Spraying contractors and larger farms need to treat wet, steep or tall crops that a tractor would crush or cannot reach. They want an electric agricultural spraying drone with four or more rotors. Two people carry it from a pickup, unfold it at the field edge, fill it by hand and change its battery between flights. Farm dealers sell it and keep its spares. It works in dust, light rain and its own drift of pesticide and liquid fertiliser, at 0 to 40 °C, and is wiped down daily. The tank must lift out for washing.

It runs on the pack that the dealers stock: 51.8 V, 30 Ah, 10 kg, 118 × 240 × 300 mm without its connector. The pack's supplier can shape the details of its case to suit.

We build light farm machinery. We have no composite lay-up, and our moulding tools take one side slide at most.

| Need | Target or limit |
|---|---|
| Yearly volume | 1,000 |
| Spray liquid | 30 L, 30 kg |
| Mass with battery, tank empty | 45 kg at most |
| Continuous drive power | 10.4 kW at most |
| Greatest lift | at least 1.25 times full weight |
| Full-load hover, 20% charge left | at least 7 min |
| Open, rotors turning | within 2.9 × 2.9 m |
| Folded | within 1.5 × 1.2 × 0.9 m high |
| Filler above ground | 850 mm at most |
| Spray rate | at least 10 L/min |
| Drop size | adjustable in flight |
| Strip sprayed per pass | at least 5 m |
| Hard landing, full | 3 times full weight |
| Standing full on a side slope | 15° |
| Folding and battery change | by hand, no tools |
| Arm not locked | drone must not start |

# The design

**Lift, and what it does to the layout**

I budget the mass first: frame and shells 7 kg, arms 2.6, motors with pods and rotors 10, landing gear 2, tank 3, spray gear 2.4, electronics 3 and battery 10. That makes 40 kg, or 70 kg with liquid. Four rotors then carry 70 × 9.81 / 4 = 172 N each.

The power limit sets the rotor size. A 1,092 mm rotor sweeps 0.94 m², and its ideal hover power is 172^1.5 / √(2 × 1.225 × 0.94) = 1.49 kW. I assume that blades, motor and controller together are 63% efficient, so each motor draws about 2.36 kW, and all four 9.4 kW or 182 A. A 900 mm rotor would need 2.9 kW each and break the 10.4 kW limit. Six rotors inside 2.9 m could be about 900 mm across and would sweep 3.8 m² in all, the same as my four. They save no power and add two arms, hinges and motors, so I stay with four.

The motors are bought direct-drive outrunners, rated 2,600 W and 8 N·m. Their 90 A plugs would limit bursts to about 265 N a rotor, by estimate. A cap of 70 A, yet to be set in the speed controllers, will hold them lower, but I keep 265 N as my load case for the arms.

**Folding four arms past each other**

Open, the machine covers 2.46 × 2.62 m, so the arms must fold. Hinged downward, an arm of about 650 mm would strike the ground from a pivot under 550 mm up. I fold them sideways along the frame, through 127°.

The frame leans 11° nose down. The front arms rise 11.3° from its plane and the rear arms fall by as much, which brings all four motors within 5° of upright and level within 5 mm. The same tilt lets the folded arms pass: at mid-frame one tube lies 46 mm above the centre plane and the other 46 mm below, with about 45 mm of air between.

Each arm is a bought carbon tube, 45 mm outside with a 2 mm wall. At the socket's mouth 265 N × 0.589 m gives 156 N·m, and over a section modulus of 2,780 mm³ that is 56 MPa. The same tube in aluminium weighs about 450 g against 260 g. The tube is bonded into a cast A356 root, since the root's cable way, socket and latch lugs would waste much metal if milled from solid.

The root turns in a forged and milled 7075 fork on an 8 mm steel sleeve. The worst moment, 265 × 0.677 = 179 N·m, becomes 2.5 kN on each cheek, 72 mm apart. The sleeve is weakest at the lower cheek, where its M6 thread leaves 21.5 mm²: 116 MPa in mean shear and about twice that at the peak, against some 520 MPa at yield for hardened and tempered 42CrMo4. Fatigue at the thread, with the screw's preload, remains to be calculated.

**Keeping a front arm open**

The pivot axis leans 11° from the thrust, so thrust tries to fold the front arms: 265 × sin 11° × 0.504 m = 25 N·m. The rotor's reaction adds about 12 N·m in the same direction. A plain detent would have to hold 37 N·m and would wear loose. I use an over-centre lever and link that pull the root's heel on to the fork. Four disc springs give 560 N at a 74 mm lever, or about 41 N·m. The margin is thin, and creep of the cam and the lower stiffness of stainless springs may use it up; both have to be worked out. If it is exceeded, the springs go solid after 0.4 mm and the link then holds directly, through the lever's nylon cam.

A sprung hook keeps the lever shut, and a Hall sensor beside it sees a magnet in the lever. The flight controller arms only when all four sensors agree.

**Frame and landing gear**

Two side beams and two cross beams, 20 × 70 mm, are extruded in 6061. Extrusion puts webs beside the fork bolts and screw ports in the cross beams, and leaves only sawing, drilling and tapping. Laser-cut 7075 decks, 5 mm thick, tie the ends and carry legs and boards.

Each skid is one bent 25 × 1.5 mm tube. The centre of mass lies nearer the front feet, so at three times full weight each of those takes about 640 N. The front leg's bend runs 100 mm ahead of its foot, which gives 64 N·m and about 104 MPa. The front feet are 392 mm apart. With the centre of mass about 460 mm up, the machine tips sideways at 23°.

**Blades that fold and must hold 8 kN**

A blade of 0.23 kg centred 0.22 m from the shaft pulls 8 kN at 3,800 rpm. With no lay-up shop I mould the blades in PA6-GF30, in two shots, because a section 11.6 mm thick would hold voids in one. Each turns on a 10 mm shoulder screw held at both ends, by a milled hub below and a 6 mm plate above. A bronze bush of 14 × 12 mm lowers the pressure on the nylon to 48 MPa. Its creep and fatigue there, warm and damp, are not yet worked out.

The pods are moulded in the same nylon. Two halves clamp the tube, a peg keys them to it, and steel sleeves carry the motor screws' preload, which would relax in nylon.

**Liquid: balance, flow and drops**

The tank sits in the middle and the battery behind it. The liquid's centre is 58 mm ahead of the rotors' centre and the battery's is 139 mm behind: 30 × 58 = 1,740 kg·mm against 10 × 139 = 1,390. As the tank empties the balance moves aft, and the motors trim it.

The tank is rotomoulded in HDPE, which gives a hollow body in one piece without a welded seam. It rests on three weighing cells. Two ball-lock pins hold it down. Its lead parts at one plug and the nozzle hoses at two push-in sockets, so it can lift out.

Pressure nozzles tie drop size to flow. A spinning disc sets it by speed, so I hang one under each rear motor, about 1.5 m apart, in the rotors' downwash. At 6 L/min and 15,000 rpm a disc of 39 mm radius needs 0.1 kg/s × 1,571 rad/s × 0.039² = 0.24 N·m, against the bought motor's 0.25. Air drag comes on top, and fertiliser of 1.3 kg/L would need 0.31, so the top speed must come down or a stronger motor go in. Two bought pumps of 8 L/min feed them through hoses inside the arms. In the 6 mm bore the liquid runs at 3.5 m/s.

**Wiring, assembly and service**

Motor leads run inside the arms, and the front pair runs aft inside the frame to a heavy-copper power board. The avionics, the pumps and each spray motor have separate fuses, so a failed pump cannot take the flight controller's supply.

The frame is bolted first, then boards and skids. Arms are built aside with their leads and hoses, then hung and wired. The lower shells, tank, upper shells, rotors and battery follow. The battery slides down two tapered rails on to its blade plug, and a sprung latch holds it.

**Check against the brief**

- Volume, 1,000: the processes suit it. Tooling is not costed, and the toolmaker must confirm that one side slide is enough for each moulding.
- 30 L: to be tested by filling. The outside sizes leave little to spare.
- Mass: met by budget, 40 kg. To be weighed.
- Power: missed at 40 °C, and to be tested. By calculation the rotors take 9.4 kW in full hover, and discs and pumps at full output add about 0.9 kW, which uses up the limit. At 40 °C thinner air brings the sum to 10.7 kW. Longer blades or slower discs must make up the difference.
- Greatest lift: about 1.3 times full weight at 51.8 V, with the speed controllers capped at 70 A each. Without the cap the motors would lift about 1.5 times full weight in bursts, but draw 360 A through a 300 A battery plug. With it, 4 × 70 A and 18 A for spraying make 298 A. To be tested with 20% charge left, because below 1.25^1.5 × 9.4 kW / 280 A = 47 V, or 49 V at 40 °C, the lift misses its limit. If the pack sags that far, it needs a stronger plug and a higher cap.
- Hover: 24 Ah / 182 A = 7.9 min, or 7.6 min at 40 °C. To be tested.
- Open size: met, 2.46 × 2.62 m.
- Folded size: met, about 1.36 × 0.95 × 0.82 m with the rear blades swung 45° outward. Loose straps hold the blades: four of hook-and-loop tape are to come in the box, one for each rotor, but aren't in the model yet.
- Filler: met, 740 mm, or 749 mm over the closed cap.
- Spray rate: 12 L/min by pump and disc rating. To be tested with hoses.
- Drop size: adjustable by disc speed. The sizes are to be measured.
- 5 m strip: to be tested in flight.
- Hard landing: to be tested. The skid tube reaches about 104 MPa by calculation, but the nylon leg sockets need drop tests.
- Side slope: met, 23° with the front feet where they are now. Once moved, they must still stand at least 2 × 460 × tan 15° = 247 mm apart.
- Hand folding and battery change: missed in one order of folding. Neither needs a tool, and the lever needs about 35 N, by estimate, but with the battery out and only the rear arms folded the machine tips forward.
- Start lock: the four sensors provide for it. The flight controller's response is to be tested.
- Tank removal: by hand at pins, plug and hoses. To be tried on the first build.
- Rain and drift: the shells shed spray but are not sealed. They drain and the boards are to be varnished, so wiping is allowed and pressure washing is not. Dust, 0 to 40 °C and pesticide on the PC-ABS shells are unproven, and need trials of drives and shell samples.

Other trade-offs remain. Four rotors cannot survive the loss of one, so the flight controller must be set to keep the machine inside a mapped boundary, set back from people by as far as it can travel while falling. That distance is still to be worked out, and may leave a field's edge unsprayed. The crew must keep it too, from take-off to landing. Blade flutter is only estimated to lie above the working speed, and needs a guarded spin test with damp nylon. The front arms must be folded first, because with the battery out and only the rear arms folded the machine tips forward. The front feet must move ahead until it stands in that state too, even with the tank lifted out, and inward to clear the folded nozzles; how far has to be worked out, and the leg's bending and the side slope with it. A pump that has run dry must be bled by hand.

The model that follows does not yet have the front feet in their new place. That holds up its release, and so do the excess power at 40 °C and the boundary's distance.

design.py (build123d, millimetres) builds the pieces and their assembly, and ends with product, the parts list, where each made piece names the folder of its shop programs. Its other words: bodies: what moves as one, the first standing still; joins: how the copies of a body hold; joints: a tree, each at 0 in the pose drawn; stops: copies that meet at the end of a range; followers: pushed along until they touch; springs: their two ends; order: each copy with the way it comes from, and how far; show: about six seconds of the product at work; limbs: a latch, tab or flap that bends as part of its piece; carries: the load of its use; yearly: how many are made in a year; spec: the ratings, loads, sizes and flows of such a product; drives: what moves each axis; tools: tool points with their payload; balances: it walks, flies, swims or balances; harnesses: wires and cables with their ends, holds and runs, cut to length. Part 1 of 4:

FILE: design.py
"""Folding agricultural spraying quadcopter, 30 L. The nose points to -X, the left side to -Y."""
import math
from contextlib import contextmanager
from functools import cache

from build123d import *


X, Y, Z = Vector(1, 0, 0), Vector(0, 1, 0), Vector(0, 0, 1)
BOTH = (-1, 1)
DRAFT, LEAD_IN = 1, 0.6
PITCH = {3: 0.5, 4: 0.7, 5: 0.8, 6: 1, 8: 1.25}
CLEAR = {3: 3.4, 4: 4.5, 5: 5.5, 6: 6.6}

# ---- Frame. Its own axes: X aft along the beams, Y across, Z square to both, zero in its middle.
FRAME_AT, FRAME_SLOPE = (-20, 0, 482), 11
BEAM_W, BEAM_H, BEAM_WALL, BEAM_FLANGE = 20, 70, 2, 4
BEAM_WEB, BOLT_CELL = 1.5, 6  # two webs flank each row of fork bolts and bear their clamping
HALF_WIDTH, HALF_LENGTH, CROSS_X = 190, 306, 238
BEAM_Y, INNER_Y, BEAM_TOP = HALF_WIDTH - BEAM_W / 2, HALF_WIDTH - BEAM_W, BEAM_H / 2
BOLT_Z, OUTER_BOLT_X, PORT_D, PORT_DEPTH = 23, 297, 9, 18
RIVET_NUT_D, RIVET_NUT_L = 6, 9  # in the thin walls of the beams
WINDOW_X, WINDOW_D = 266, 32
WAY_Y, WAY_Z = 146, 0  # cable ways through the cross beams
GROMMET_BORE, SEAL_BORE, LEAD_BORE, GROMMET_LIP, GROMMET_RIM, GROMMET_SQUEEZE = 28, 12, 4, 1.5, 1.9, 0.15
WAY_PORTS = {"power": (0, 6, 12), "loom": (6.5, -6.5, 7), "lead": (-6.5, -6.5, 7)}  # in each way's grommet: outward, up, diameter
TIE_MOUNT, TIE_X, TIE_Z = (18, 11, 4.5), (-174, -58, 58, 174), {"loom": -14, "power": 11, "cell": 28}
DECK_T = 5
DECK_Z = -BEAM_TOP - DECK_T
DECKS = {  # half outlines (x outward, y, corner radius)
    -1: [(204, 34, 4), (228, 40, 4), (228, 112, 4), (198, 122, 6), (198, 189, 4), (304, 189, 3), (304, 160, 4), (362, 78, 8)],
    1: [(228, 189, 4), (304, 189, 3), (304, 78, 4), (345, 70, 8)]}
DECK_WINDOWS = {-1: [(280, 96, 40, 40), (280, -96, 40, 40), (278, 0, 26, 90)], 1: [(277, 79, 36, 14), (277, -79, 36, 14), (322, 0, 16, 80)]}  # all open into the bellies
DECK_SCREWS = {-1: [(CROSS_X, 30), (CROSS_X, 95), (294, BEAM_Y)], 1: [(CROSS_X, 30), (CROSS_X, 95), (CROSS_X - 4, BEAM_Y)]}

# ---- Arm hinge, in the axes of a frame corner: X outward along the beam, Y outward across it. The fork's sizes count from the pivot.
PIVOT, PIVOT_D, AZIMUTH = (250, 240), 8, 53
FOLD = 180 - AZIMUTH
FORK_H, CHEEK_T, FORK_BACK, FORK_WEB, FORK_PAD, PAD_X, PAD_R = 78, 6, HALF_WIDTH - PIVOT[1], -44, -36, 34, 10.5
FORK = [(-28, FORK_BACK, 1), (66, FORK_BACK, 4), (80, -36, 6), (80, -20, 8), (59, -20), (59, -2, 12), (6, 32, 14), (-28, 0, 20)]
LATCH_AT, LATCH_TOE, LUG_X, LUG_TOP, LATCH_SLOT, SLOT_X = (72, -28), 4.5, 59, -20, 15, 50
HEAD_ROOM = (18, 15)  # width and depth behind the long pin, for the screw of the link and its key
LONG_PIN, SHORT_PIN, PIN_D, PIN_PLAY, LONG_PIN_HOLE, PIN_FLAT, PIN_FLAT_W = 23, 17, 8, 0.02, 4.2, 3.2, 10
LINK_L, LINK_AF, LINK_THREAD, LINK_RELIEF, LINK_TAPPED = 75, 6, 7.5, 1.5, 11
# The shut lever draws the link off its pin against four disc springs, which hold the arm on its stop with 560 N. The link's screw, under threadlocker,
# sets their height; they go solid 0.4 further on
SPRING_D, SPRING_T, SPRING_COUNT, SPRING_FREE, SPRING_FITTED, SHIM_D, SHIM_T = 12, 0.6, 4, 4, 2.8, 8, 1
LINK_DRAW = SPRING_FREE - SPRING_FITTED
LINK_OPEN, LINK_FREE = {-1: 71, 1: 74}, 45
CAM_R, CAM_THROW, CAM_PAST, LEVER_OPEN, LEVER_HOME = 9.5, 3, 20, 110, 1  # the cam stops past centre and opens with about 35 N at the tip
LEVER = [(-2, -8), (30, -3, 30), (66, -2, 20), (78, -6, 1.5), (79, -2.7, 1.5), (69, 0.6, 4), (62, 7, 8), (-2, 7)]
LEVER_POCKET, LEVER_WEB = [(7.2, -3.4, 0.5), (30, 0.2), (64.5, 0.8, 0.3), (61, 4.2, 1), (5.6, 4.2, 0.3), (7.2, 1)], 2.6
# The keeper on the tube stops the lever, hooks over it and carries the sensor that sees its magnet. Outward from the tube's axis, and up
KEEPER_X, KEEPER_W, KEEPER_WALL, KEEPER_STOP, KEEPER_TURN, HOOK_OPEN = 108, 12, 3, 27.6, 45, 6
HOOK = [(15.6, 19), (39.5, 9.2), (39.5, 6.7), (40.4, 6.7), (45.5, 10.2), (50, 14.5), (48.7, 15.8), (44.6, 12), (40, 11), (9.3, 23.5)]
SENSOR_D, SENSOR_L, SENSOR_FACE, MAGNET_D, MAGNET_T, MAGNET_X = 6, 8, 27, 4, 2, 48
SLEEVE_HEAD_T, SLEEVE_AF, SLEEVE_THREAD, SLEEVE_L = 4, 13, 14, FORK_H - 0.2
SPACER_T, SPACER_D, SPACER_PEGS, SPACER_PEG_D, SPACER_TURN = 1, 46, (11, 19), 3, 10  # two pegs keep each spacer on the root
ROOT_H = FORK_H - 2 * CHEEK_T - 2 * SPACER_T - 0.2
ROOT_L, ROOT_HALF, ROOT_OFFSET, ROOT_RISE, KNUCKLE_R, ARM_TILT = 44, 30, 28, 4.5, 9, 11.3
SOCKET_D, SOCKET_FROM, SOCKET_TO, ROOT_BORE, ROOT_BOLT_X, SOCKET_BANDS = 53, -20, 56, 36, 30, (9, 41)
ROOT_STOCK, ROOT_POCKET_W = 1, 22  # cast pockets core out the heavy places and stop short of the tube's seat
ROOT_POCKETS = [(x, y, length, face, deep) for x, length, face, deep in ((10.5, 11, 1, 11.5), (32, 15, 1, 3.5), (12.5, 15, -1, 7)) for y in (-15, -41)]
CATCH = [(34, 30), (34, 15), (66, -9, 3), (74.5, -9, 1), (74.5, 30)]  # as cast, along and across the link
CATCH_H, CATCH_FACE, CATCH_REACH, CATCH_CORNER, CAM_SEAT, CAM_SEAT_R = 22, 73, 12.5, 8, 72, 14  # milled, with a hollow seat for the cam
CAM_CENTRE = (X * -CAM_THROW).rotate(Axis.Z, CAM_PAST)
LEVER_X = CAM_SEAT + CAM_SEAT_R - math.sqrt((CAM_SEAT_R - CAM_R) ** 2 - CAM_CENTRE.Y ** 2) - CAM_CENTRE.X
TUBE_D, TUBE_WALL, TUBE_END = 45, 2, -45
ARM_L = {-1: 620, 1: 645}
CLIP_X, CLIP_W, CLIP_WALL, CLIP_PAD = 65, 28, 3.2, (-60, 38, 54)
CLIP_SCREWS, CLIP_RIBS = [(CLIP_PAD[0] + a * 11, b * 20) for a in BOTH for b in BOTH], (-11, 0, 11)  # the screws lie between the beam's webs
CLIP_BARB, CLIP_ROOT, CLIP_SPRING = 4.5, (-22, 10), 9  # the long lip springs over the folded tube and holds it with about 50 N

# ---- Motor pod. Zero where the tube's axis meets the motor's; X outward. Sections: z, nose, half width, nose radius, tail, half width there.
POD_WALL, POD_SEAM, POD_DECK, POD_FLOOR = 3, 20, 41, -29
BOWL = [(POD_FLOOR, 66, 40, 36, -121, 15), (-3, 73, 66, 62, -124, 38), (POD_SEAM, 77, 75, 71, -125, 41)]
BOWL_WAIST = [(-78, -0.5), (-66, 3), (-30, 3), (-26.5, -0.5)]  # the step in the floor between clamp and nozzle seat: x, height
POD_GAP, POD_JAW = 0.3, 0.2  # left open at the seam and the screws, so that the halves squeeze the tube
POD_LID = [(POD_SEAM + POD_GAP, *BOWL[-1][1:]), (POD_DECK, 69, 68, 65, -124, 38)]
SADDLES, POD_BOLTS = (-108, -52), [(x, s * 30) for x in (-108, -52) for s in BOTH]
POD_PEG = 10  # keys the motor mount to a hole in the tube
POD_RIB, POD_RIB_Y, MOTOR_BOSS_D, MOTOR_BOSS_Z = 2.6, 32, 14, 30  # two deep ribs carry the motor's bosses back to the clamp
LIMITER_D, LIMITER_FLANGE = 8, (11, 1)  # steel sleeves take the motor screws' preload past the nylon
MOTOR_BOLTS = [(a * 24.75, b * 24.75) for a in BOTH for b in BOTH]  # four M5 on a 70 circle
HUB_BOLTS = [(a * 6, b * 14.3) for a in BOTH for b in BOTH]  # four M4 on a 31 circle
ESC = [(-126, 30, 6), (-88, 48, 6), (-70, 48, 3)]
ESC_H, ESC_BOLTS = 23, [(x, s * 16) for x in (-116, -80) for s in BOTH]
TOWER_X, TOWER_Y, TOWER, TOWER_FOOT, LEAD_Z, MOTOR_LEAD = -77, 40, 12, 10, 22, (18, 44)
BELL_D, BELL_Z, BELL_TOP, STATOR_D, STATOR_H, STATOR_Z, SHAFT_D = 126, 56, 92, 111, 15, 62, 12
TEETH, POLES, BEARING_D, BEARING_W, BEARING_Z = 36, 42, 28, 8, (48, 74)  # two bearings 6001
BLADE_X, BLADE_ROOT_R, BLADE_ROOT_T, BLADE_WASHER_D, WASHER_T = 36, 19, 12.3, 30, 1
BUSH_D, BUSH_L, WAVE_GAP = 14, 12, 0.7  # the bush spreads 8 kN of pull; a wave washer presses the friction washers
SHOULDER_D, SHOULDER_L, SHOULDER_THREAD, SHOULDER_THREAD_L = 10, 25, 8, 13  # ISO 7379; the shoulder bears in plate and hub
HUB_T, HUB_POST, HUB_W, PLATE_T, HUB_END = 14, 22, 40, 6, 52
HUB = [(-HUB_END, -14, 13), (0, -24, 60), (HUB_END, -14, 13), (HUB_END, 14, 13), (0, 24, 60), (-HUB_END, 14, 13)]
HUB_GAP = BLADE_ROOT_T + 2 * WASHER_T + WAVE_GAP
SHOULDER_SEAT = SHOULDER_L - PLATE_T - HUB_GAP
PLATE_WINDOW_X, PLATE_WINDOW_D = 20, 12
# Blade sections: distance from the pivot, leading edge, trailing edge, pitch angle, thickness.
BLADE_NECK = 28
BLADE = [*[(x, 18, -18, 0, 11.6) for x in (2, 15, BLADE_NECK)], (44, 21, -25, 6, 11.6), (66, 27, -40, 15, 11.5), (80, 31, -49, 18, 11.5), (96, 34, -56, 19, 11.4),
         (120, 36, -59, 18, 11), (150, 36, -58, 16, 10.5), (185, 35, -55, 14.4, 9.8), (220, 33, -51, 13, 9), (260, 30.5, -46.5, 12, 8), (300, 28, -42, 11, 7), (340, 25.5, -37.5, 10, 6),
         (380, 23, -33, 9, 5.1), (420, 20, -29, 8.4, 4.2), (450, 17, -25, 8, 3.6), (485, 12, -21, 7.5, 2.8), (510, 5, -17, 7, 2.2)]
# Along the chord: its share, and the thickness of the oval neck and of the aerofoil there. Thick and nose-heavy, the blade stays free of flutter
AEROFOIL = [(0, 0, 0), (0.04, 0.45, 0.55), (0.13, 0.78, 0.92), (0.25, 0.94, 1), (0.5, 1, 0.62), (0.75, 0.88, 0.2), (0.9, 0.52, 0.06), (1, 0, 0)]
# So thick a blade is moulded in two shots of one nylon, to be free of voids: a core, which stands in the second mould on pips, and a skin
CORE_SHARE, CORE_COVER, CORE_END, CORE_PIPS, PIP_D = 0.36, 2.4, 420, ((66, 6), (150, 12), (260, 12), (380, 8)), 3
BLADE_CONE, BLADE_RISE = 2, 8  # the blade lies along the sum of lift and centrifugal pull, so that its neck is not bent
BLADE_LAND, BLADE_SWING, STOW_OUT = 1, 106, {-1: 10, 1: 45}

# ---- Nozzle, in the pod's axes.
NOZZLE_X, HOSE_HOLE_X, STALK_WALL, STALK_END, STALK_BOLT_R = 10, 53, 2.5, -168, 30
HOSE_D, HOSE_HOLE_D, PUMP_HOSE_D, PUSH_IN, PUSH_WALL = 8, 13, 12, 14, 3  # PU hoses 8 x 6 and 12 x 9, in push-in sockets with collet and O-ring
FLOOR_HOLES, FITTING_THREAD, FITTING_STUD, FITTING_L = [(NOZZLE_X, 24), (HOSE_HOLE_X, HOSE_HOLE_D)], 8, 8, 18
STALK = [(35, POD_FLOOR), (33, POD_FLOOR - 14), (21, POD_FLOOR - 52), (18.5, STALK_END)]
STALK_DRAIN = (16, 0, 10, 6)  # a notch in the foot, on its low side behind the hose, drains arm, pod and stalk
HOUSING_R, HOUSING_END, FEED_R, SPRAY_MOTOR_D, SPRAY_MOTOR_L, SPRAY_BOLT_Y = 29, STALK_END - 56, 31.4, 40, 52, 11
HOUSING = [(23, STALK_END, 3), (27, STALK_END - 12, 4), (27.5, STALK_END - 21), (HOUSING_R - 0.5, STALK_END - 23), (HOUSING_R, HOUSING_END + 2.5)]
SPRAY_HOLES = [(-SPRAY_BOLT_Y, CLEAR[3]), (0, 9), (SPRAY_BOLT_Y, CLEAR[3])]
SPRAY_SEAL = (2 * (HOUSING_R - STALK_WALL) + 1.5, SPRAY_MOTOR_D - 1.5, 6)  # squeezed by a fifth between motor and housing
FUNNEL_R, FUNNEL_END, FUNNEL_MOUTH, INLET_Z = 38, HOUSING_END - 10, 10, STALK_END - 2
DISC_R, DISC_Z, VANES, DISC_HUB, SPRAY_SHAFT_D, SPRAY_FLAT = 39, FUNNEL_END - 8, 18, 14, 6, 2.5
STALK_BOLTS = [(a * STALK_BOLT_R * math.sqrt(0.5), b * STALK_BOLT_R * math.sqrt(0.5)) for a in BOTH for b in BOTH]

# ---- Landing gear. Corners of the right skid's centre line (x, y, z, bend radius), and its ends under the decks (x, y in the frame).
SKID_D, SKID_WALL, BAR_D = 25, 1.5, 20
SKID = [(-320, 196, 19, 80), (-160, 196, 19, 50), (-90, 199, 90, 50), (165, 209, 90, 50), (250, 216, 19, 50), (360, 216, 19, 50), (348, 183, 288, 50)]
LEG_TOPS, SPLAY = {-1: (-226, 148), 1: (272, 148)}, 7
LEG_GAP, LEG_SOCKET_L, LEG_SOCKET_D, LEG_BOLT, FLANGE_T, FLANGE_WALL = 14, 62, 32, 44, 5.5, 4
GUSSET_T, GUSSET_H, GUSSET_Y = 2.8, 36, 15  # a gusset on two sides of each screw
FLANGE, FLANGE_BOLTS = (46, 62), [(a * 14, b * 24) for a in BOTH for b in BOTH]
BAR_Z = {-1: 161, 1: 247}
TEE_WALL, TEE_L, TEE_REACH, TEE_BOLT, TEE_GAP, TEE_BOSS, BAR_GAP = 3, 36, 40, 27, 0.5, 14, 16
FOOT_L, FOOT_R, FOOT_RIBS, FOOT_BORE = 36, 19, 4, SKID_D - 0.6

# ---- Shells: corners of the right half (x, y, z in the frame) of each faceted body, with its edge radius.
SHELL_WALL, SHELL_CUT = 2.5, HALF_LENGTH + 1
SEAM_GAP, GASKET_T = 1.6, 2  # the seam squeezes its gasket by a fifth; the shells shed spray
DRAIN_D, DRAIN_X, DRAIN_Y = 4.5, {-1: 83, 1: 55}, 40  # two holes at the low edge of each belly's floor let out what gets in
NOSE_TOP = [([(-410, 54, -20), (-374, 108, -20), (-315, 189, -20), (-154, 189, -20), (-405, 50, 8), (-369, 106, 6), (-306, 187, 44), (-156, 187, 50),
              (-304, 95, 62), (-205, 150, 76), (-157, 150, 70)], 4),
            ([(-412, 52, -40), (-300, 108, -40), (-170, 122, -40), (-404, 44, 24), (-378, 46, 58), (-305, 58, 98), (-300, 98, 58), (-235, 66, 116),
              (-174, 70, 124), (-172, 114, 76)], 22)]
NOSE_BACK = [(-140, 200), (-160, 184), (-229, 128)]
NOSE_BOTTOM = [([(-409, 54, 20), (-370.5, 107, 20), (-312.5, 188, 20), (-290, 189, 20), (-242, 104, 20), (-399, 48, -60), (-370.5, 106.3, -2), (-312.5, 187, -10),
                 (-326, 166, -53), (-285, 164, -50), (-282, 92, -94), (-246, 92, -76)], 4)]
TAIL_TOP = [([(374, 92, -20), (315, 189, -20), (132, 189, -20), (368, 88, 28), (310, 187, 44), (134, 187, 68), (214, 172, 78), (134, 150, 76), (326, 110, 56), (262, 184, 62)], 4)]
TAIL_FRONT = [(110, 128), (229, 128)]
TAIL_BOTTOM = [([(374, 92, 20), (315, 189, 20), (296, 189, 20), (365, 85, -38), (311, 186, -24), (318, 150, -36), (296, 150, -36)], 4),
               ([(366, 82, 20), (242, 98, 20), (361, 80, -44), (346, 60, -76), (252, 76, -58), (246, 95, -44)], 4)]
SEAMS = {-1: [(-312, 187.5), (-370.5, 106), (-406, 51)], 1: [(312, 187.5), (371, 90)]}
GASKET_INSIDES = {-1: [(-308.5, 185), (-367, 103.5), (-366, 78), (-386, 74), (-402.5, 48.5)], 1: [(308.5, 185), (348, 120), (348, 78), (367.5, 78)]}
FLOORS = {-1: ((-399, -60), (-282, -94), 34), 1: ((346, -76), (252, -58), 36)}  # each belly's flat floor, and the radar's place along it
LID_SCREWS = {-1: [(-CROSS_X, 142), (-196, BEAM_Y)], 1: [(CROSS_X, 100), (190, BEAM_Y)]}
BELLY_SCREWS = {-1: [(-268, 58), (-318, 122)], 1: [(266, 62), (324, 52)]}
SEAM_SCREWS = {-1: (-372, 82), 1: (354, 84)}
CAMERA_X, CAMERA_Z, CAMERA, CAMERA_L, CAMERA_BOLT_Y, CAMERA_BOLT_UP, LAMP_Y = -364, -27, (84, 42), 44, 20, 10, 24
RADAR, RADAR_BOLT_Y, RADAR_WAY_X, LEAD_WAY_D = (20, 80, 58), 20, 38, 7
ANTENNA_AT, ANTENNA_SEAT_D = (258, 160, 82), 48
# Inside the bellies, clear of the metal decks: the radio's two dipoles in the nose, and the radar that looks down through the tail's floor
AERIAL, ALTIMETER, ALTIMETER_AT = (46, 12, 1.2), (40, 30, 10), (16, 44)
CAMERA_GAP, CAMERA_SEAL = 1.3, (2, 12)  # foam round the camera, squeezed in its window
PLUG_WINDOW = (309, 0, 18, 82, 2)
BRACKET_T, BRACKET_R = 2, 2
# Angle brackets: width, foot, upright, angle between them, holes in the foot and in the upright (distance from the heel, y, diameter).
CAMERA_BRACKET = (56, 20, 26, 90, [(13, s * 20, CLEAR[4]) for s in BOTH], [(18, s * CAMERA_BOLT_Y, CLEAR[3]) for s in BOTH] + [(16, 0, 9)])
RADAR_BRACKET = (60, 26, 44, 90, [(17, s * RADAR_BOLT_Y, CLEAR[4]) for s in BOTH], [(34, s * RADAR_BOLT_Y, CLEAR[3]) for s in BOTH])

# ---- Boards (length, width, thickness, holes) and avionics
STANDOFF_L, STANDOFF_D, POST_L, BOARD_R = 10, 4.2, 6, 3
POWER_BOARD = (110, 72, 2, [(s * 49, 29) for s in BOTH] + [(s * 18, -30) for s in BOTH])
HUB_BOARD = (140, 50, 1.6, [(a * 65, b * 20) for a in BOTH for b in BOTH])
TAIL_BOARD = (124, 34, 1.6, [(a * 57, b * 12) for a in BOTH for b in BOTH])
HUB_BOARD_X, TAIL_BOARD_X, POWER_HEEL_X, POWER_BOARD_UP = -277, 324, 272, 47
POWER_BRACKET = (112, 22, 84, 90 - FRAME_SLOPE, [(16, s * 40, CLEAR[4]) for s in BOTH], [(POWER_BOARD_UP + v, u, STANDOFF_D) for u, v in POWER_BOARD[3]])
CONTROLLER, RECEIVER, POWER_MODULE, AVIONICS_X, AVIONICS_Y = (34, 72, 18), (32, 40, 14), (32, 40, 16), -323, 84

# ---- Tank and battery, in the product's axes.
TANK_WALL = 3
TANK = [([(-120, 112, 709), (48, 112, 706), (-130, 182, 674), (58, 182, 682), (-172, 182, 570), (-244, 124, 606), (-205, 96, 668), (-172, 182, 496),
          (-244, 124, 482), (58, 182, 540)], 12),
        ([(-184, 56, 560), (-156, 100, 560), (54, 100, 560), (-184, 56, 104), (-156, 100, 116), (-172, 44, 66), (-130, 62, 66), (-80.5, 100, 86),
          (28.4, 100, 130), (54, 100, 166)], 14),
        ([(-170, 122, 550), (50, 122, 550), (-170, 122, 412), (50, 122, 452), (-170, 90, 384), (50, 90, 424)], 10),
        ([(-208, 100, 545), (-182, 130, 545), (-146, 130, 545), (-208, 100, 330), (-182, 130, 336), (-146, 130, 402), (-172, 50, 236), (-140, 88, 258), (-120, 88, 402)], 10)]
TANK_STEP = ((-241, -70), (-190, 70, 530))  # rests on the front cell
TANK_EAR, TANK_NOTCH = ((0, 128), (52, 197, 592)), ((-26, 130, 400), (190, 320, 588))
TANK_GROOVES = [((-96, 107, 204), (-32, 107, 173)), ((0, 107, 200), (0, 107, 390)), ((-184, 69, 190), (-169, 93, 190)), ((-184, 69, 160), (-169, 93, 160)),
                ((-251, 16, 562), (-251, 121, 562))]
GROOVE_R, TANK_EDGE_R, NECK_R = 10, 7, 5
NECK_AT, NECK_D, NECK_FROM, NECK_TOP, FILLER_D = (-20, -100), 126, 660, 735, 108
RING_D, RING_PITCH, RING_LIP, RING_H, RING_THREAD, CAP_BORE, CAP_RUNOUT = 136, 3, 5, 29, 18, 132.8, 6
RING_BORE, RING_SEAT = 128, 1.2  # a narrow seat seals with 140 N, so that one hand turns the cap
CAP_D, CAP_H, CAP_WALL, CAP_RIBS, SEAL_T, SEAL_GAP, STRAINER_T, STRAINER_H = 156, 23, 3, 12, 3, 2.6, 2, 60
CAP_SEAL, PANEL_THREAD, PANEL_HOLE, NUT_FLANGE = (RING_D - 0.5, 120), 16, 16.4, 1  # M16 x 1.5 panel fittings
SUMP_AT, SUMP_SLOPE, OUTLET_X, OUTLET_D, PUMP_X, PUMP_Y, PUMP_DROP = (-130, 0, 66), 22, 26, 20, 128, 52, 30
PUMP_D, PUMP_L, PUMP_PORT, PUMP_REACH, PUMP_FOOT = 50, 96, 30, 44, 32
FILTER_L, FILTER_REACH, FILTER_DROP, FILTER_THREAD = 33, 26, 17, 8
METER_AT, METER, METER_BOLT_Y, METER_INLET, LEVEL_AT = (54, 0, 215), (34, 64, 70), 40, -22, (-140, -100, 130)
METER_WAY_Y, VALVE_THREAD, VALVE_STUD, VALVE_L = 18, 10, 10, 24  # M10 x 1 check valves: 0.15 bar against the 0.045 of a full tank
BLEED_Z, BLEED_BOSS, BLEED_KNOB = 6, (6, 10), (8, 4)  # a thumb screw below each valve's seat lets the air out, so that the tank floods a dry pump
BATTERY_BOX, BATTERY_HEAD, BATTERY_NOSE = ((68, -120, 342), (186, 120, 596)), 642, ((150, -46, 605), (290, 46, 626))
BATTERY_LIFT = 300
PLUG, PLUG_BLADES, PLUG_TAIL = ((-39, 20, 0), (39, 58, 14)), 6, (16, 27, 24, 2)  # screwed to the power board's standoffs
# Two horns find the pack's floating socket before the blades meet; three pins carry its data. A collar presses a foam seal under the cover
HORN_X, HORN_D, HORN_L, DATA_PINS, PLUG_FOOT_T, PLUG_COLLAR, PLUG_SEAL_W, PLUG_SEAL_T = 35, 7, 17, (3, 7, 11), 4, 47.5, 8, 4
RAIL_Y, RAIL_X, RAIL_Z, RAIL_HEAD, RAIL_T, RAIL_BOLTS = 70, 174, (420, 566), 16, 4, [(-14, 12), (14, -12)]
RAIL_TAPER, RAIL_PLAY, RAIL_FLARE, RAIL_PEG_Z, RAIL_PEG_D = (4, 20), 0.6, (6, 25), 28, 4  # lead-ins on rail and pack; two pegs set each rail upright
# The pack's sprung latch hooks under a strike on the cross beam; lifting its bar with the handle frees it
STRIKE_Z, STRIKE = 16, (60, 13.5, 26, 90 + FRAME_SLOPE, [], [(18, s * 22, CLEAR[4]) for s in BOTH])
PACK_LATCH_AT, PACK_LATCH_W, PACK_LATCH_PIN, PACK_LATCH_OPEN, PACK_HOOK_X = (193, 0, 611), 24, 4, 5, 192.5
CELL, CELL_BOLT, CELL_BALL, CELL_PAD, CELL_X, FRONT_CELL_X = (56, 20, 13), 21, 18, 8, 58, -215
BALL_R, CUP_FLANGE, CUP_BORE, CUP_H = 6, 22, 13.5, 11  # the tank's cups drop over the balls of the cells
# The two side cups are funnels that find their balls; a pin through each holds the tank down, and is clear of the ball while it weighs
GUIDE_H, GUIDE_THROAT, GUIDE_MOUTH, GUIDE_WALL, TANK_PIN_D, BALL_HOLE = 21, 13, 33, 3, 4, 6


# ---- Features shared by the pieces
def peg(at, along, d, length, draft=0):
    """A cylinder from a point along a direction; with draft it narrows as it goes."""
    plane = Plane(Vector(at), z_dir=along)
    if draft:
        return Solid.make_cone(d / 2, d / 2 - length * math.tan(math.radians(draft)), length, plane)
    return Solid.make_cylinder(d / 2, length, plane)


def cut(*solids):
    add(list(solids), mode=Mode.SUBTRACT)


def drill(holes):
    """Holes given as (mouth, direction, diameter, depth[, "tap"])."""
    cut(*[peg(*hole[:4]) for hole in holes])


def drill_point(at, along, d, depth):
    return Solid.make_cone(d / 2, 0, d / 2 / math.tan(math.radians(59)), Plane(Vector(at) + along * depth, z_dir=along))


def lead_in(at, along, d, *_):
    return Solid.make_cone(d / 2 + LEAD_IN, d / 2, LEAD_IN, Plane(Vector(at), z_dir=along))


def block(low, high, radius=0):
    low, high = Vector(*map(min, low, high)), Vector(*map(max, low, high))
    solid = Solid.make_box(*(high - low), Plane(low))
    return solid.fillet(radius, solid.edges()) if radius else solid


def rounded_path(corners, closed=True):
    """Lines and arcs through corners (point, radius), as (start, end) and (start, middle, end)."""
    turns = []
    for k, (point, radius) in enumerate(corners):
        if not radius:
            turns.append((point,))
            continue
        a, b = [(corners[(k + s) % len(corners)][0] - point).normalized() for s in BOTH]
        half = math.radians(a.get_angle(b)) / 2
        reach = radius / math.tan(half)
        turns.append((point + a * reach, point + (a + b).normalized() * (radius / math.sin(half) - radius), point + b * reach))
    path = []
    for turn, following in zip(turns, turns[1:] + turns[:closed]):
        path += [turn] * (len(turn) == 3) + [(turn[-1], following[0])]
    return path


def wire_of(path):
    return Wire([Edge.make_line(*p) if len(p) == 2 else Edge.make_three_point_arc(*p) for p in path])


def outline(corners, plane=Plane.XY):
    """A sketch face through corners (x, y[, radius])."""
    if sum(a[0] * b[1] - a[1] * b[0] for a, b in zip(corners, corners[1:] + corners[:1])) < 0:
        corners = corners[::-1]
    return Face(wire_of(rounded_path([(plane.from_local_coords((c[0], c[1], 0)), c[2] if len(c) > 2 else 0) for c in corners])))


def mirrored(half):
    return half + [(c[0], -c[1], *c[2:]) for c in reversed(half)]


def oblong(x, y, length, width, radius=0):
    return [(x + a * length / 2, y + b * width / 2, radius) for a, b in ((-1, -1), (1, -1), (1, 1), (-1, 1))]


def level(z):
    return Plane.XY.offset(z)


def drafted(corners, start, end, draft=DRAFT, plane=Plane.XY):
    """An outline raised from one height to another, narrowing by the draft."""
    face = outline(corners, plane.offset(start))
    if end < start:
        face = outline([(c[0], -c[1], *c[2:]) for c in corners], Plane(plane.offset(start).origin, plane.x_dir, -plane.z_dir))
    return Solid.extrude_taper(face, plane.z_dir * (end - start), draft)


def turned(profile):
    """A profile (radius, z[, corner radius]) revolved about Z."""
    return Solid.revolve(outline(profile, Plane.XZ), 360, Axis.Z)


def faceted(half, radius, inset=0, notches=()):
    """The convex body over corners and their mirror images, with round edges; an inset gives the room inside a wall."""
    with BuildPart() as hull:
        ConvexPolyhedron(mirrored(half))
    core = block((-999, -999, -999), (999, 999, 999))
    for face in hull.faces():
        core = core.split(Plane(face.center(), z_dir=face.normal_at()).offset(-radius), Keep.BOTTOM)
    for notch in notches:
        core = core.cut(notch).solid()
    return core.offset_3d(None, radius - inset, kind=Kind.ARC)


def spot(place, *point):
    return (place * Pos(*point)).position


def way(place, direction):
    return spot(place, *direction) - place.position


def facing(at, direction):
    """A place at a point, with its Z along a direction."""
    return Plane(Vector(at), z_dir=direction).location


# ---- Places
FRAME = Pos(*FRAME_AT) * Rot(0, -FRAME_SLOPE, 0)
HINGE = Pos(*PIVOT) * Rot(0, 0, AZIMUTH)
SUMP = Pos(*SUMP_AT) * Rot(0, -SUMP_SLOPE, 0)
OVER = Rot(180, 0, 0)
END = {-1: Rot(0, 0, 180), 1: Location()}
CLIP_Z = ROOT_RISE + (CLIP_X + PIVOT[0] - ROOT_L) * math.tan(math.radians(ARM_TILT))
CLIPS = {(end, side): Rot(0, 90 + 90 * end, 0) * Pos(CLIP_X, side * (PIVOT[1] + ROOT_OFFSET), CLIP_Z) * Rot(0, -ARM_TILT, 0) * END[side] * Plane.YZ.location
         for end in BOTH for side in BOTH}
CLIP_BASE = HALF_WIDTH - PIVOT[1] - ROOT_OFFSET
SIDE_CELLS = [Pos(CELL_X, s * BEAM_Y, BEAM_TOP) for s in BOTH]
FRONT_CELL = Pos(FRONT_CELL_X, 0, -BEAM_TOP) * Rot(0, 0, 90)
POWER_HEEL = Pos(POWER_HEEL_X, 0, -BEAM_TOP)
POWER_PLACE = Pos(spot(FRAME * POWER_HEEL, 0, 0, 0) + (STANDOFF_L, 0, POWER_BOARD_UP)) * Plane.YZ.location
HUB_PLACE = Pos(HUB_BOARD_X, 0, POST_L - BEAM_TOP) * Rot(0, 0, 90)
TAIL_PLACE = Pos(TAIL_BOARD_X, 0, POST_L - BEAM_TOP) * Rot(0, 0, 90)
CAMERA_HEEL = Pos(CAMERA_X, 0, -BEAM_TOP)


def socket_place(hand):
    """The tube's axis in a root; hand is 1 on the left, -1 on the right."""
    return Pos(ROOT_L, -ROOT_OFFSET, hand * ROOT_RISE) * Rot(0, -hand * ARM_TILT, 0)


def latch_place(hand):
    """The long pin in a fork. It leans with the arm, so that link and lever lie along the tube."""
    return Pos(*LATCH_AT) * Rot(0, 0, AZIMUTH) * Rot(0, -hand * ARM_TILT, 0) * Rot(0, 0, LATCH_TOE)


def cell_ball(cell):
    return spot(FRAME * cell, 0, 0, CELL[2] + CELL_BALL)


def floor_place(end):
    """The heel of a radar bracket under a belly: X inward along the floor, Z down."""
    (x0, z0), (x1, z1), along = FLOORS[end]
    inward = Vector(x1 - x0, 0, z1 - z0).normalized()
    return Plane(Vector(x0, 0, z0) + inward * along, inward, inward.cross(Y) * end).location


def leg(end, side):
    """A leg's top under its deck, and the way down the leg."""
    top = spot(FRAME, LEG_TOPS[end][0], side * LEG_TOPS[end][1], DECK_Z)
    x, y, z, _ = SKID[0 if end < 0 else -1]
    return top, (Vector(x, side * y, z) - top).normalized()


def leg_lean(end):
    return leg(end, 1)[1].get_angle(way(FRAME, -Z))


def flange_place(end, side):
    """A leg socket's flange: Z down from the deck, X the way the leg leans."""
    (top, down), normal = leg(end, side), way(FRAME, -Z)
    return Plane(top, down - normal * down.dot(normal), normal).location


def skid_corners(side):
    ends = [(top + down * LEG_GAP, 0) for top, down in (leg(end, side) for end in BOTH)]
    return [ends[0], *[(Vector(x, side * y, z), r) for x, y, z, r in SKID], ends[1]]


def tee_line(end, side):
    """Where a crossbar's axis meets a leg, and the way up that leg."""
    corners = [point for point, _ in skid_corners(side)]
    low, high = (corners[1], corners[0]) if end < 0 else (corners[-3], corners[-2])
    return low + (high - low) * ((BAR_Z[end] - low.Z) / (high.Z - low.Z)), (high - low).normalized()


# ---- Shells
def shell_body(bodies, back=None, inset=0):
    """The outside of a shell, or the room at an inset from it. back: the plan of the wall that faces tank or battery."""
    with BuildPart() as body:
        for half, radius in bodies:
            add(faceted(half, radius, inset))
        if back:
            plan = outline(mirrored([(0, back[0][1]), *back]), level(150))
            plan = Face(plan.outer_wire().offset_2d(inset + 3, kind=Kind.INTERSECTION))
            foot = Face(plan.outer_wire().offset_2d(-5, kind=Kind.INTERSECTION)).moved(Pos(0, 0, -200))
            loft([plan, foot], ruled=True, mode=Mode.SUBTRACT)
    return body.part


LIDS = {-1: (NOSE_TOP, NOSE_BACK), 1: (TAIL_TOP, TAIL_FRONT)}
BELLIES = {-1: NOSE_BOTTOM, 1: TAIL_BOTTOM}


def antenna_seats(inset=0):
    x, y, z = ANTENNA_AT
    return [peg((x, s * y, z - inset), -Z, ANTENNA_SEAT_D - 2 * inset, 30 - inset, -3) for s in BOTH]


@cache
def lid_body(end, inset=0):
    """An upper shell as a solid, with its screw wells sunk in."""
    with BuildPart() as body:
        add(shell_body(*LIDS[end], inset))
        if end > 0:
            add(antenna_seats(inset))
        cut(*[peg((x, y, BEAM_TOP + SHELL_WALL - inset), Z, 9 + 2 * inset, 90, -DRAFT) for x, y in mirrored(LID_SCREWS[end])])
    return body.part


def frame_step(end, top):
    """The room of the beams, with a leaning end, from the seam to a height."""
    past = math.copysign(60, -top)
    return Solid.extrude(outline([(0, past), (end * (SHELL_CUT + 4), past), (end * (SHELL_CUT - 0.7), top), (0, top)], Plane.XZ.offset(-300)), Y * -600)


def lid(end):
    with BuildPart() as shell:
        add(lid_body(end))
        cut(lid_body(end, SHELL_WALL))
        for x, y in mirrored([SEAM_SCREWS[end]]):
            add(peg((x, y, 0), Z, 6, 70, -0.5) & lid_body(end, SHELL_WALL / 2))
            cut(peg((x, y, 0), Z, 2.4, 12, 0.5))
        split(bisect_by=level(SEAM_GAP / 2))
        cut(frame_step(end, BEAM_TOP))
        drill([((x, y, BEAM_TOP), Z, CLEAR[4], SHELL_WALL) for x, y in mirrored(LID_SCREWS[end])])
    return shell.part


def make_nose_cover():
    return lid(-1)


def make_tail_cover():
    with BuildPart() as cover:
        add(lid(1))
        cut(*[peg((x, y, z + 1), -Z, PANEL_HOLE, 5, DRAFT) for x, y, z in mirrored([ANTENNA_AT])])
        cut(drafted(oblong(*PLUG_WINDOW), 80, 40))
    return cover.part


@cache
def belly_body(end, inset=0):
    """A lower shell as a solid, with its screw wells sunk in."""
    with BuildPart() as body:
        add(shell_body(BELLIES[end], None, inset))
        wells = [(x, y, DECK_Z) for x, y in mirrored(BELLY_SCREWS[end])] + mirrored([(*SEAM_SCREWS[end], -SEAM_GAP / 2)])
        cut(*[peg((x, y, z - SHELL_WALL + inset), -Z, 9 + 2 * inset, 90, -DRAFT) for x, y, z in wells])
    return body.part


def belly_holes(end):
    floor, drains = floor_place(end), mirrored([(DRAIN_X[end], DRAIN_Y, DRAIN_D)])
    return [(spot(floor, x, y, 1), way(floor, -Z), d, 5) for x, y, d in RADAR_BRACKET[4] + drains + [(RADAR_WAY_X, 0, LEAD_WAY_D)]]


def camera_window():
    width, height = (size + 2 * CAMERA_GAP + 1.8 for size in CAMERA)
    return drafted(oblong(0, CAMERA_Z, width, height, height / 2 - 0.2), CAMERA_X - 90, CAMERA_X - 26, plane=Plane.YZ)


def belly(end, drilled=True):
    with BuildPart() as shell:
        add(belly_body(end))
        cut(belly_body(end, SHELL_WALL))
        split(bisect_by=level(-SEAM_GAP / 2), keep=Keep.BOTTOM)
        cut(frame_step(end, DECK_Z))
        drill([((x, y, DECK_Z + 1), -Z, CLEAR[4], 5) for x, y in mirrored(BELLY_SCREWS[end])])
        drill([((x, y, 0), -Z, CLEAR[3], 5) for x, y in mirrored([SEAM_SCREWS[end]])])
        if end < 0:
            cut(camera_window())
        if drilled:
            drill(belly_holes(end))
    return shell.part


def make_nose_belly(drilled=True):
    return belly(-1, drilled)


def make_tail_belly(drilled=True):
    return belly(1, drilled)


# ---- Tank
@cache
def tank_body(inset=0):
    """The tank as a solid, or the room at an inset from its outside."""
    grow, (top, *lower) = Vector(inset, inset, inset), TANK
    with BuildPart() as body:
        notch = block(*TANK_NOTCH, top[1] + 6)
        add(faceted(*top, inset, [notch, notch.mirror(Plane.XZ)]))
        ear, step = [block(Vector(*low, cell_ball(cell).Z + CELL_PAD) + grow, Vector(high) - grow, TANK_EDGE_R - inset)
                     for (low, high), cell in ((TANK_EAR, SIDE_CELLS[0]), (TANK_STEP, FRONT_CELL))]
        r, rim = NECK_D / 2 - inset, NECK_TOP - inset
        neck = Pos(*NECK_AT) * turned([(0, NECK_FROM), (r, NECK_FROM), (r, rim, NECK_R - inset), (0, rim)])
        for solid, blend in [(ear, 1), (ear.mirror(Plane.XZ), 1), *zip([faceted(*hull, inset) for hull in lower], (2, 1, 1)), (step, 1), (neck, 2)]:
            add(solid)
            fillet(body.edges(Select.NEW), blend + inset)
        for a, b in TANK_GROOVES:
            r, run = GROOVE_R + inset, Vector(b) - Vector(a)
            groove = facing(a, run) * turned([(0, -r), (r, -r, r - 0.5), (r, run.length + r, r - 0.5), (0, run.length + r)])
            cut(groove, groove.mirror(Plane.XZ))
            fillet(body.edges(Select.NEW), TANK_EDGE_R - inset)
    return body.part


PUMPS = {side: SUMP * Pos(PUMP_X, side * PUMP_Y, 0) * END[side] for side in BOTH}
METER_PLACE = Pos(*METER_AT)
VALVES = {side: METER_PLACE * Pos(METER[0] / 2, side * METER_WAY_Y, METER[2] / 2) for side in BOTH}
TANK_NUTS = [pump * Pos(s * PUMP_FOOT, 0, 0) * OVER for pump in PUMPS.values() for s in BOTH] + [METER_PLACE * facing((0, s * METER_BOLT_Y, 0), X) for s in BOTH]
OUTLET = SUMP * Pos(OUTLET_X, 0, 0)
TANK_HOLES = [(spot(nut, 0, 0, 1), way(nut, -Z), 8, 6) for nut in TANK_NUTS] + [(spot(OUTLET, 0, 0, -1), way(OUTLET, Z), OUTLET_D, 6),
                                                                                     ((*NECK_AT, NECK_TOP), -Z, FILLER_D, 4)]


def make_tank():
    with BuildPart() as tank:
        add(tank_body())
        cut(tank_body(TANK_WALL))
        drill(TANK_HOLES)
    return tank.part


# ---- Motor pod and rotor
def pod_body(sections, inset=0, lift=(0, 0)):
    """A loft through pod sections; lift moves its lowest and highest one."""
    lifts = [lift[0], *[0] * (len(sections) - 2), lift[1]]
    with BuildPart() as body:
        loft([outline(mirrored([(tail + inset, half - inset, 9 - inset), (-38, wide - inset, 70 - inset), (nose - inset, wide - inset, r - inset)]), level(z + up))
              for (z, nose, wide, r, tail, half), up in zip(sections, lifts)], ruled=True)
    return body.part


def chord_height(x, y, angle):
    """The chord line of a blade, which sweeps up toward its tip."""
    out, span = max(x - BLADE_NECK, 0), BLADE[-1][0] - BLADE_NECK
    return y * math.tan(math.radians(angle)) + out * math.tan(math.radians(BLADE_CONE)) + BLADE_RISE * (out / span) ** 2


def blade_section(x, lead, trail, angle, thick, core=False):
    """A cambered aerofoil across the blade, with a land at both edges; toward the root it runs into the oval of the neck."""
    grown = math.sin(math.pi / 2 * min(max(x / BLADE_NECK - 1, 0) / 3, 1)) ** 2
    shape, camber, lift = [(s, oval + grown * (foil - oval)) for s, oval, foil in AEROFOIL], 0.3 * grown * (min(thick, 5.5) - BLADE_LAND), 0
    if core:
        lead, trail = lead - CORE_COVER, trail + CORE_COVER + grown * (lead - trail) * (0.6 - 0.028 * thick)
        thick, camber, lift = thick * CORE_SHARE, 0, camber * 0.7

    def skin(side):
        chord = [(lead + (trail - lead) * s, t) for s, t in shape]
        return [Vector(x, y, chord_height(x, y, angle) + side * (BLADE_LAND + t * (thick - BLADE_LAND)) / 2 + t * camber + lift) for y, t in chord]

    upper, lower = skin(1), skin(-1)
    steps = [s ** 0.75 for s, _ in shape]
    return Face(Wire([Edge.make_spline(upper, parameters=steps), Edge.make_line(upper[-1], lower[-1]), Edge.make_spline(lower, parameters=steps), Edge.make_line(lower[0], upper[0])]))


@cache
def blade_body(core=False):
    """The whole blade as one solid, or its core without the pips."""
    r, thick = (BLADE_ROOT_R - CORE_COVER, BLADE_ROOT_T * CORE_SHARE) if core else (BLADE_ROOT_R, BLADE_ROOT_T)
    with BuildPart() as body:
        loft([blade_section(*row, core) for row in BLADE if row[0] <= CORE_END or not core])
        add([peg((0, 0, 0), Z * s, 2 * r, thick / 2, 0.7) for s in BOTH])
        Cylinder(BUSH_D / 2 + 0.06, BLADE_ROOT_T, mode=Mode.SUBTRACT)
    return body.part


def core_pips():
    return [peg((x, y, -20), Z, PIP_D, 60) for x, y in CORE_PIPS]


def make_blade_core_ccw():
    with BuildPart() as core:
        add(blade_body(core=True))
        add([pip & blade_body() for pip in core_pips()])
    return core.part


def make_blade_core_cw():
    with BuildPart() as core:
        mirror(make_blade_core_ccw(), Plane.XZ)
    return core.part


def make_blade_ccw():
    with BuildPart() as blade:
        add(blade_body())
        cut(blade_body(core=True))
        cut(*core_pips())
    return blade.part


def make_blade_cw():
    with BuildPart() as blade:
        mirror(make_blade_ccw(), Plane.XZ)
    return blade.part


def pod_wells(inset=0):
    return [peg((x, y, POD_JAW - POD_WALL + inset), -Z, 8.5 + 2 * inset, 40, -DRAFT) for x, y in POD_BOLTS]


def bowl_body(inset=0):
    with BuildPart() as body:
        add(pod_body(BOWL, inset, (inset, inset / 3)))
        waist = [(x + inset * slant, POD_FLOOR + z + inset) for (x, z), slant in zip(BOWL_WAIST, (-0.15, -0.15, 0.4, 0.4))]
        extrude(outline(waist, Plane.XZ), 80, both=True, mode=Mode.SUBTRACT)
        cut(*pod_wells(inset))
    return body.part


def tube_seat():
    return peg((TUBE_END + 2, 0, 0), -X, TUBE_D, 100)


def bowl_notch():
    r = TUBE_D / 2 + 0.1
    return Solid.extrude(outline([(-r - 0.8, 30), (-r + 0.6, -r, r - 0.3), (r - 0.6, -r, r - 0.3), (r + 0.8, 30)], Plane.YZ.offset(-117)), X * -20)


def make_pod_bowl():
    with BuildPart() as bowl:
        add(bowl_body())
        cut(bowl_body(POD_WALL))
        for x in SADDLES:
            add(drafted(oblong(x, 0, 3.2, 49), POD_FLOOR + 1, -2, 0.5) & bowl_body(POD_WALL / 2))
        cut(tube_seat())
        cut(bowl_notch())
        drill([((x, y, POD_JAW), -Z, CLEAR[4], POD_WALL) for x, y in POD_BOLTS])
        floor = [(NOZZLE_X + x, y, CLEAR[3]) for x, y in STALK_BOLTS] + [(x, 0, d) for x, d in FLOOR_HOLES]
        drill([((x, y, POD_FLOOR), Z, d, POD_WALL) for x, y, d in floor])
    return bowl.part


def make_motor_mount():
    with BuildPart() as mount:
        add(pod_body(POD_LID))
        cut(pod_body(POD_LID, POD_WALL, (-1, -POD_WALL)))
        under = POD_DECK - 1
        for x in SADDLES:
            add(drafted(oblong(x, 0, 3.4, 60), under, 2, 0.5))
        add(drafted(oblong(-121.8, 0, 3, TUBE_D), under, 10, 0.6))  # closes the bowl's notch
        add([peg((x, y, under), -Z, 11, under - POD_JAW - POD_GAP, 0.5) for x, y in POD_BOLTS])
        reach = MOTOR_BOLTS[-1][0]
        haunch = Solid.extrude(outline([(SADDLES[0], 2), (SADDLES[1] + 8, 2), (reach + 5, MOTOR_BOSS_Z + 1), (reach + 5, under), (SADDLES[0], under)], Plane.XZ.offset(-50)), Y * -100)
        for s in BOTH:
            add(drafted(oblong(0, s * POD_RIB_Y, 240, POD_RIB), under, 1, 0.5) & haunch)
            add(drafted(oblong(s * reach, 0, POD_RIB, 2 * reach), under, MOTOR_BOSS_Z + 1, 0.5))
        add([peg((x, y, under), -Z, MOTOR_BOSS_D, under - MOTOR_BOSS_Z, 0.5) for x, y in MOTOR_BOLTS])
        cut(tube_seat())
        add(peg((SADDLES[0], 0, TUBE_D / 2 - TUBE_WALL - 0.5), Z, POD_PEG, under - TUBE_D / 2 + TUBE_WALL, -0.5))
        cut(peg((SADDLES[0], 0, POD_DECK), -Z, 5.5, POD_DECK - TUBE_D / 2, DRAFT))
        drill([((x, y, POD_JAW + POD_GAP), Z, 5, 9.5) for x, y in POD_BOLTS])
        cut(*[peg((x, y, POD_DECK), -Z, 6, 28, DRAFT) for x, y in POD_BOLTS])
        drill([((x, y, POD_DECK), -Z, LIMITER_D, POD_DECK - MOTOR_BOSS_Z) for x, y in MOTOR_BOLTS] + [((x, y, POD_DECK), -Z, CLEAR[3], POD_WALL) for x, y in ESC_BOLTS])
        for x, y in mirrored([(TOWER_X, TOWER_Y)]) + [MOTOR_LEAD]:
            extrude(outline(oblong(x, y, TOWER + 1, TOWER + 1, 2), level(POD_DECK)), -POD_WALL, mode=Mode.SUBTRACT)
    return mount.part


def make_blade_hub():
    with BuildPart() as hub:
        extrude(outline(HUB), HUB_T + HUB_GAP)
        cut(*[block((s * HUB_POST / 2, -HUB_W, HUB_T), (s * 2 * HUB_END, HUB_W, HUB_T + HUB_GAP)) for s in BOTH])
        holes = [(0, 0, SHAFT_D)] + [(x, y, CLEAR[4]) for x, y in HUB_BOLTS] + [(s * BLADE_X, 0, SHOULDER_THREAD) for s in BOTH]
        drill([((x, y, 0), Z, d, HUB_T + HUB_GAP) for x, y, d in holes] + [((s * BLADE_X, 0, HUB_T), -Z, SHOULDER_D, SHOULDER_SEAT) for s in BOTH])
    return hub.part


PLATE_HOLES = [(x, y, CLEAR[4]) for x, y in HUB_BOLTS] + [(s * PLATE_WINDOW_X, 0, PLATE_WINDOW_D) for s in (-1, 0, 1)]


def make_blade_plate():
    with BuildPart() as plate:
        extrude(outline(HUB), PLATE_T)
        drill([((x, y, 0), Z, d, PLATE_T) for x, y, d in PLATE_HOLES + [(s * BLADE_X, 0, SHOULDER_D) for s in BOTH]])
    return plate.part


def ring(outer, inner, height, z=0):
    with BuildPart() as part:
        with BuildSketch(level(z)):
            Circle(outer / 2)
            Circle(inner / 2, mode=Mode.SUBTRACT)
        extrude(amount=height)
    return part.part


def make_blade_washer():
    return ring(BLADE_WASHER_D, SHOULDER_D + 0.3, WASHER_T)


# ---- Frame
WEB_REACH = BOLT_CELL / 2 + BEAM_WEB
BEAM_CELLS = [(0, 2 * (BOLT_Z - WEB_REACH))] + [(s * z, height) for s in BOTH for z, height in (
    (BOLT_Z, BOLT_CELL), ((BEAM_TOP - BEAM_FLANGE + BOLT_Z + WEB_REACH) / 2, BEAM_TOP - BEAM_FLANGE - BOLT_Z - WEB_REACH))]
BEAM_VOIDS = [oblong(0, z, BEAM_W - 2 * BEAM_WALL, height, 1) for z, height in BEAM_CELLS]
CLIP_HOLES = [spot(CLIPS[end, 1], CLIP_BASE, y, z) for end in BOTH for y, z in CLIP_SCREWS]

SIDE_BEAM_HOLES = [((x, BEAM_W / 2, z), -Y, d, BEAM_W) for x, z, d in [
    *[(end * x, s * BOLT_Z, CLEAR[5]) for end in BOTH for x in (CROSS_X, OUTER_BOLT_X) for s in BOTH],
    *[(end * WINDOW_X, 0, WINDOW_D) for end in BOTH],
    *[(p.X, p.Z, RIVET_NUT_D) for p in CLIP_HOLES]]] + [((x, 0, s * BEAM_TOP), Z * -s, 4, BEAM_FLANGE, "tap") for x, s in [
        *[(LID_SCREWS[end][1][0], 1) for end in BOTH], *[(CELL_X + s * CELL_BOLT, 1) for s in BOTH], *[(end * DECK_SCREWS[end][2][0], -1) for end in BOTH]]]


def beam(voids, length, holes):
    with BuildPart() as part:
        with BuildSketch(Plane.YZ):
            add(outline(oblong(0, 0, BEAM_W, BEAM_H, 1)))
            add([outline(void) for void in voids], mode=Mode.SUBTRACT)
        extrude(amount=length / 2, both=True)
        drill(holes)
    return part.part


def make_side_beam():
    return beam(BEAM_VOIDS, 2 * HALF_LENGTH, SIDE_BEAM_HOLES)


def port_web(z, side):
    """The edge of a void along the web that carries a screw port."""
    wall, boss = BEAM_W / 2 - BEAM_WALL, PORT_D / 2
    half = [(wall, z + side, 0.5), (boss, z + side, 0.5), (boss, z + side * boss, 2.5)]
    return half + [(-x, y, r) for x, y, r in reversed(half)]


CROSS_VOIDS = [port_web(BOLT_Z, -1) + port_web(-BOLT_Z, 1)[::-1]] + [
    port_web(s * BOLT_Z, s) + [(a * (BEAM_W / 2 - BEAM_WALL), s * (BEAM_TOP - BEAM_FLANGE), 1) for a in BOTH] for s in BOTH]
PORT_CORE = 5 - PITCH[5]


def cross_beam_holes(end):
    """A cross beam lies along its own X."""
    holes = [((a * INNER_Y, 0, s * BOLT_Z), X * -a, 5, PORT_DEPTH, "tap") for a in BOTH for s in BOTH]
    flanges = [(LID_SCREWS[end][0][1], 1)] + [(y, -1) for _, y in DECK_SCREWS[end][:2]]
    holes += [((a * y, 0, s * BEAM_TOP), Z * -s, 4, BEAM_FLANGE, "tap") for a in BOTH for y, s in flanges]
    across = [(a * WAY_Y, WAY_Z, WINDOW_D, BEAM_W) for a in BOTH] + [(a * RAIL_Y + y, z, RIVET_NUT_D, BEAM_WALL) for a in BOTH for y, z in RAIL_BOLTS] * (end > 0)
    if end > 0:
        across += [(a * RAIL_Y, s * RAIL_PEG_Z, RAIL_PEG_D, BEAM_WALL) for a in BOTH for s in BOTH] + [(y, STRIKE_Z - h, RIVET_NUT_D, BEAM_WALL) for h, y, _ in STRIKE[5]]
    return holes + [((y, BEAM_W / 2, z), -Y, d, depth) for y, z, d, depth in across]


def cross_beam(end):
    return beam(CROSS_VOIDS, 2 * INNER_Y, cross_beam_holes(end) + [((-INNER_Y, 0, s * BOLT_Z), X, PORT_CORE, 2 * INNER_Y) for s in BOTH])


def make_front_cross_beam():
    return cross_beam(-1)


def make_rear_cross_beam():
    return cross_beam(1)


def deck_outline(end):
    return mirrored([(end * x, y, r) for x, y, r in DECKS[end]])


def deck_windows(end):
    return [oblong(end * x, y, length, width, 6) for x, y, length, width in DECK_WINDOWS[end]]


def deck_holes(end):
    heel, angle = (CAMERA_HEEL, CAMERA_BRACKET) if end < 0 else (POWER_HEEL, POWER_BRACKET)
    place, card = (HUB_PLACE, HUB_BOARD) if end < 0 else (TAIL_PLACE, TAIL_BOARD)
    tapped = [(spot(FRAME.inverse() * flange_place(end, side), x, y, 0), 4) for side in BOTH for x, y in FLANGE_BOLTS]
    tapped += [(Vector(p), 4) for p in mirrored(BELLY_SCREWS[end])] + [(spot(heel, x, y, 0), 4) for x, y, _ in angle[4]] + [(spot(place, u, v, 0), 3) for u, v in card[3]]
    tapped += [(spot(FRONT_CELL, s * CELL_BOLT, 0, 0), 4) for s in BOTH if end < 0]
    return [((p.X, p.Y, DECK_T), -Z, d, DECK_T, "tap") for p, d in tapped] + [((end * x, y, DECK_T), -Z, CLEAR[4], DECK_T) for x, y in mirrored(DECK_SCREWS[end])]


def deck(end):
    with BuildPart() as plate:
        with BuildSketch():
            add(outline(deck_outline(end)))
            add([outline(window) for window in deck_windows(end)], mode=Mode.SUBTRACT)
        extrude(amount=DECK_T)
        drill(deck_holes(end))
    return plate.part


def make_front_deck():
    return deck(-1)


def make_rear_deck():
    return deck(1)


def bracket(width, foot, upright, angle, foot_holes, upright_holes):
    """An angle with its heel at the origin and its foot along X."""
    up = X.rotate(Axis.Y, -angle)
    inward = up.rotate(Axis.Y, 90)
    tip, inner = up * upright, up * upright + inward * BRACKET_T
    with BuildPart() as part:
        section = [(0, 0, BRACKET_R + BRACKET_T), (foot, 0), (foot, BRACKET_T), (BRACKET_T / math.tan(math.radians(angle / 2)), BRACKET_T, BRACKET_R), (inner.X, inner.Z), (tip.X, tip.Z)]
        extrude(outline(section, Plane.XZ), width / 2, both=True)
        drill([((x, y, 0), Z, d, BRACKET_T) for x, y, d in foot_holes] + [(up * h + Y * y, inward, d, BRACKET_T) for h, y, d in upright_holes])
    return part.part


def make_camera_bracket():
    return bracket(*CAMERA_BRACKET)


def make_radar_bracket():
    return bracket(*RADAR_BRACKET)


def make_power_bracket():
    return bracket(*POWER_BRACKET)


def make_battery_strike():
    return bracket(*STRIKE)


PLUG_SEAL = [oblong(0, 0, 2 * (PLUG[1][0] + grow), PLUG[1][2] + 2 * grow) for grow in (PLUG_SEAL_W, 0)]


def make_plug_seal():
    with BuildPart() as seal:
        with BuildSketch():
            add(outline(PLUG_SEAL[0]))
            add(outline(PLUG_SEAL[1]), mode=Mode.SUBTRACT)
        extrude(amount=PLUG_SEAL_T)
    return seal.part


def gasket_outline(end):
    return mirrored(SEAMS[end]) + mirrored(GASKET_INSIDES[end])[::-1]


def gasket(end):
    with BuildPart() as strip:
        extrude(outline(gasket_outline(end), level(-GASKET_T / 2)), GASKET_T)
        drill([((x, y, -GASKET_T), Z, CLEAR[3], 2 * GASKET_T) for x, y in mirrored([SEAM_SCREWS[end]])])
    return strip.part


def make_nose_gasket():
    return gasket(-1)


def make_tail_gasket():
    return gasket(1)


def two_sided(corners, width, draft=0.5, plane=Plane.XY):
    """An outline raised to both sides of its parting plane."""
    add([drafted(corners, 0, s * width / 2, draft, plane) for s in BOTH])


RAIL_AT = spot(FRAME, CROSS_X - BEAM_W / 2, 0, 0)
RAIL_FACE = Rot(0, -FRAME_SLOPE, 0)
RAIL_HOLES = [(spot(RAIL_FACE, -RAIL_T, y, z), way(RAIL_FACE, X), CLEAR[4], RAIL_T) for y, z in RAIL_BOLTS]
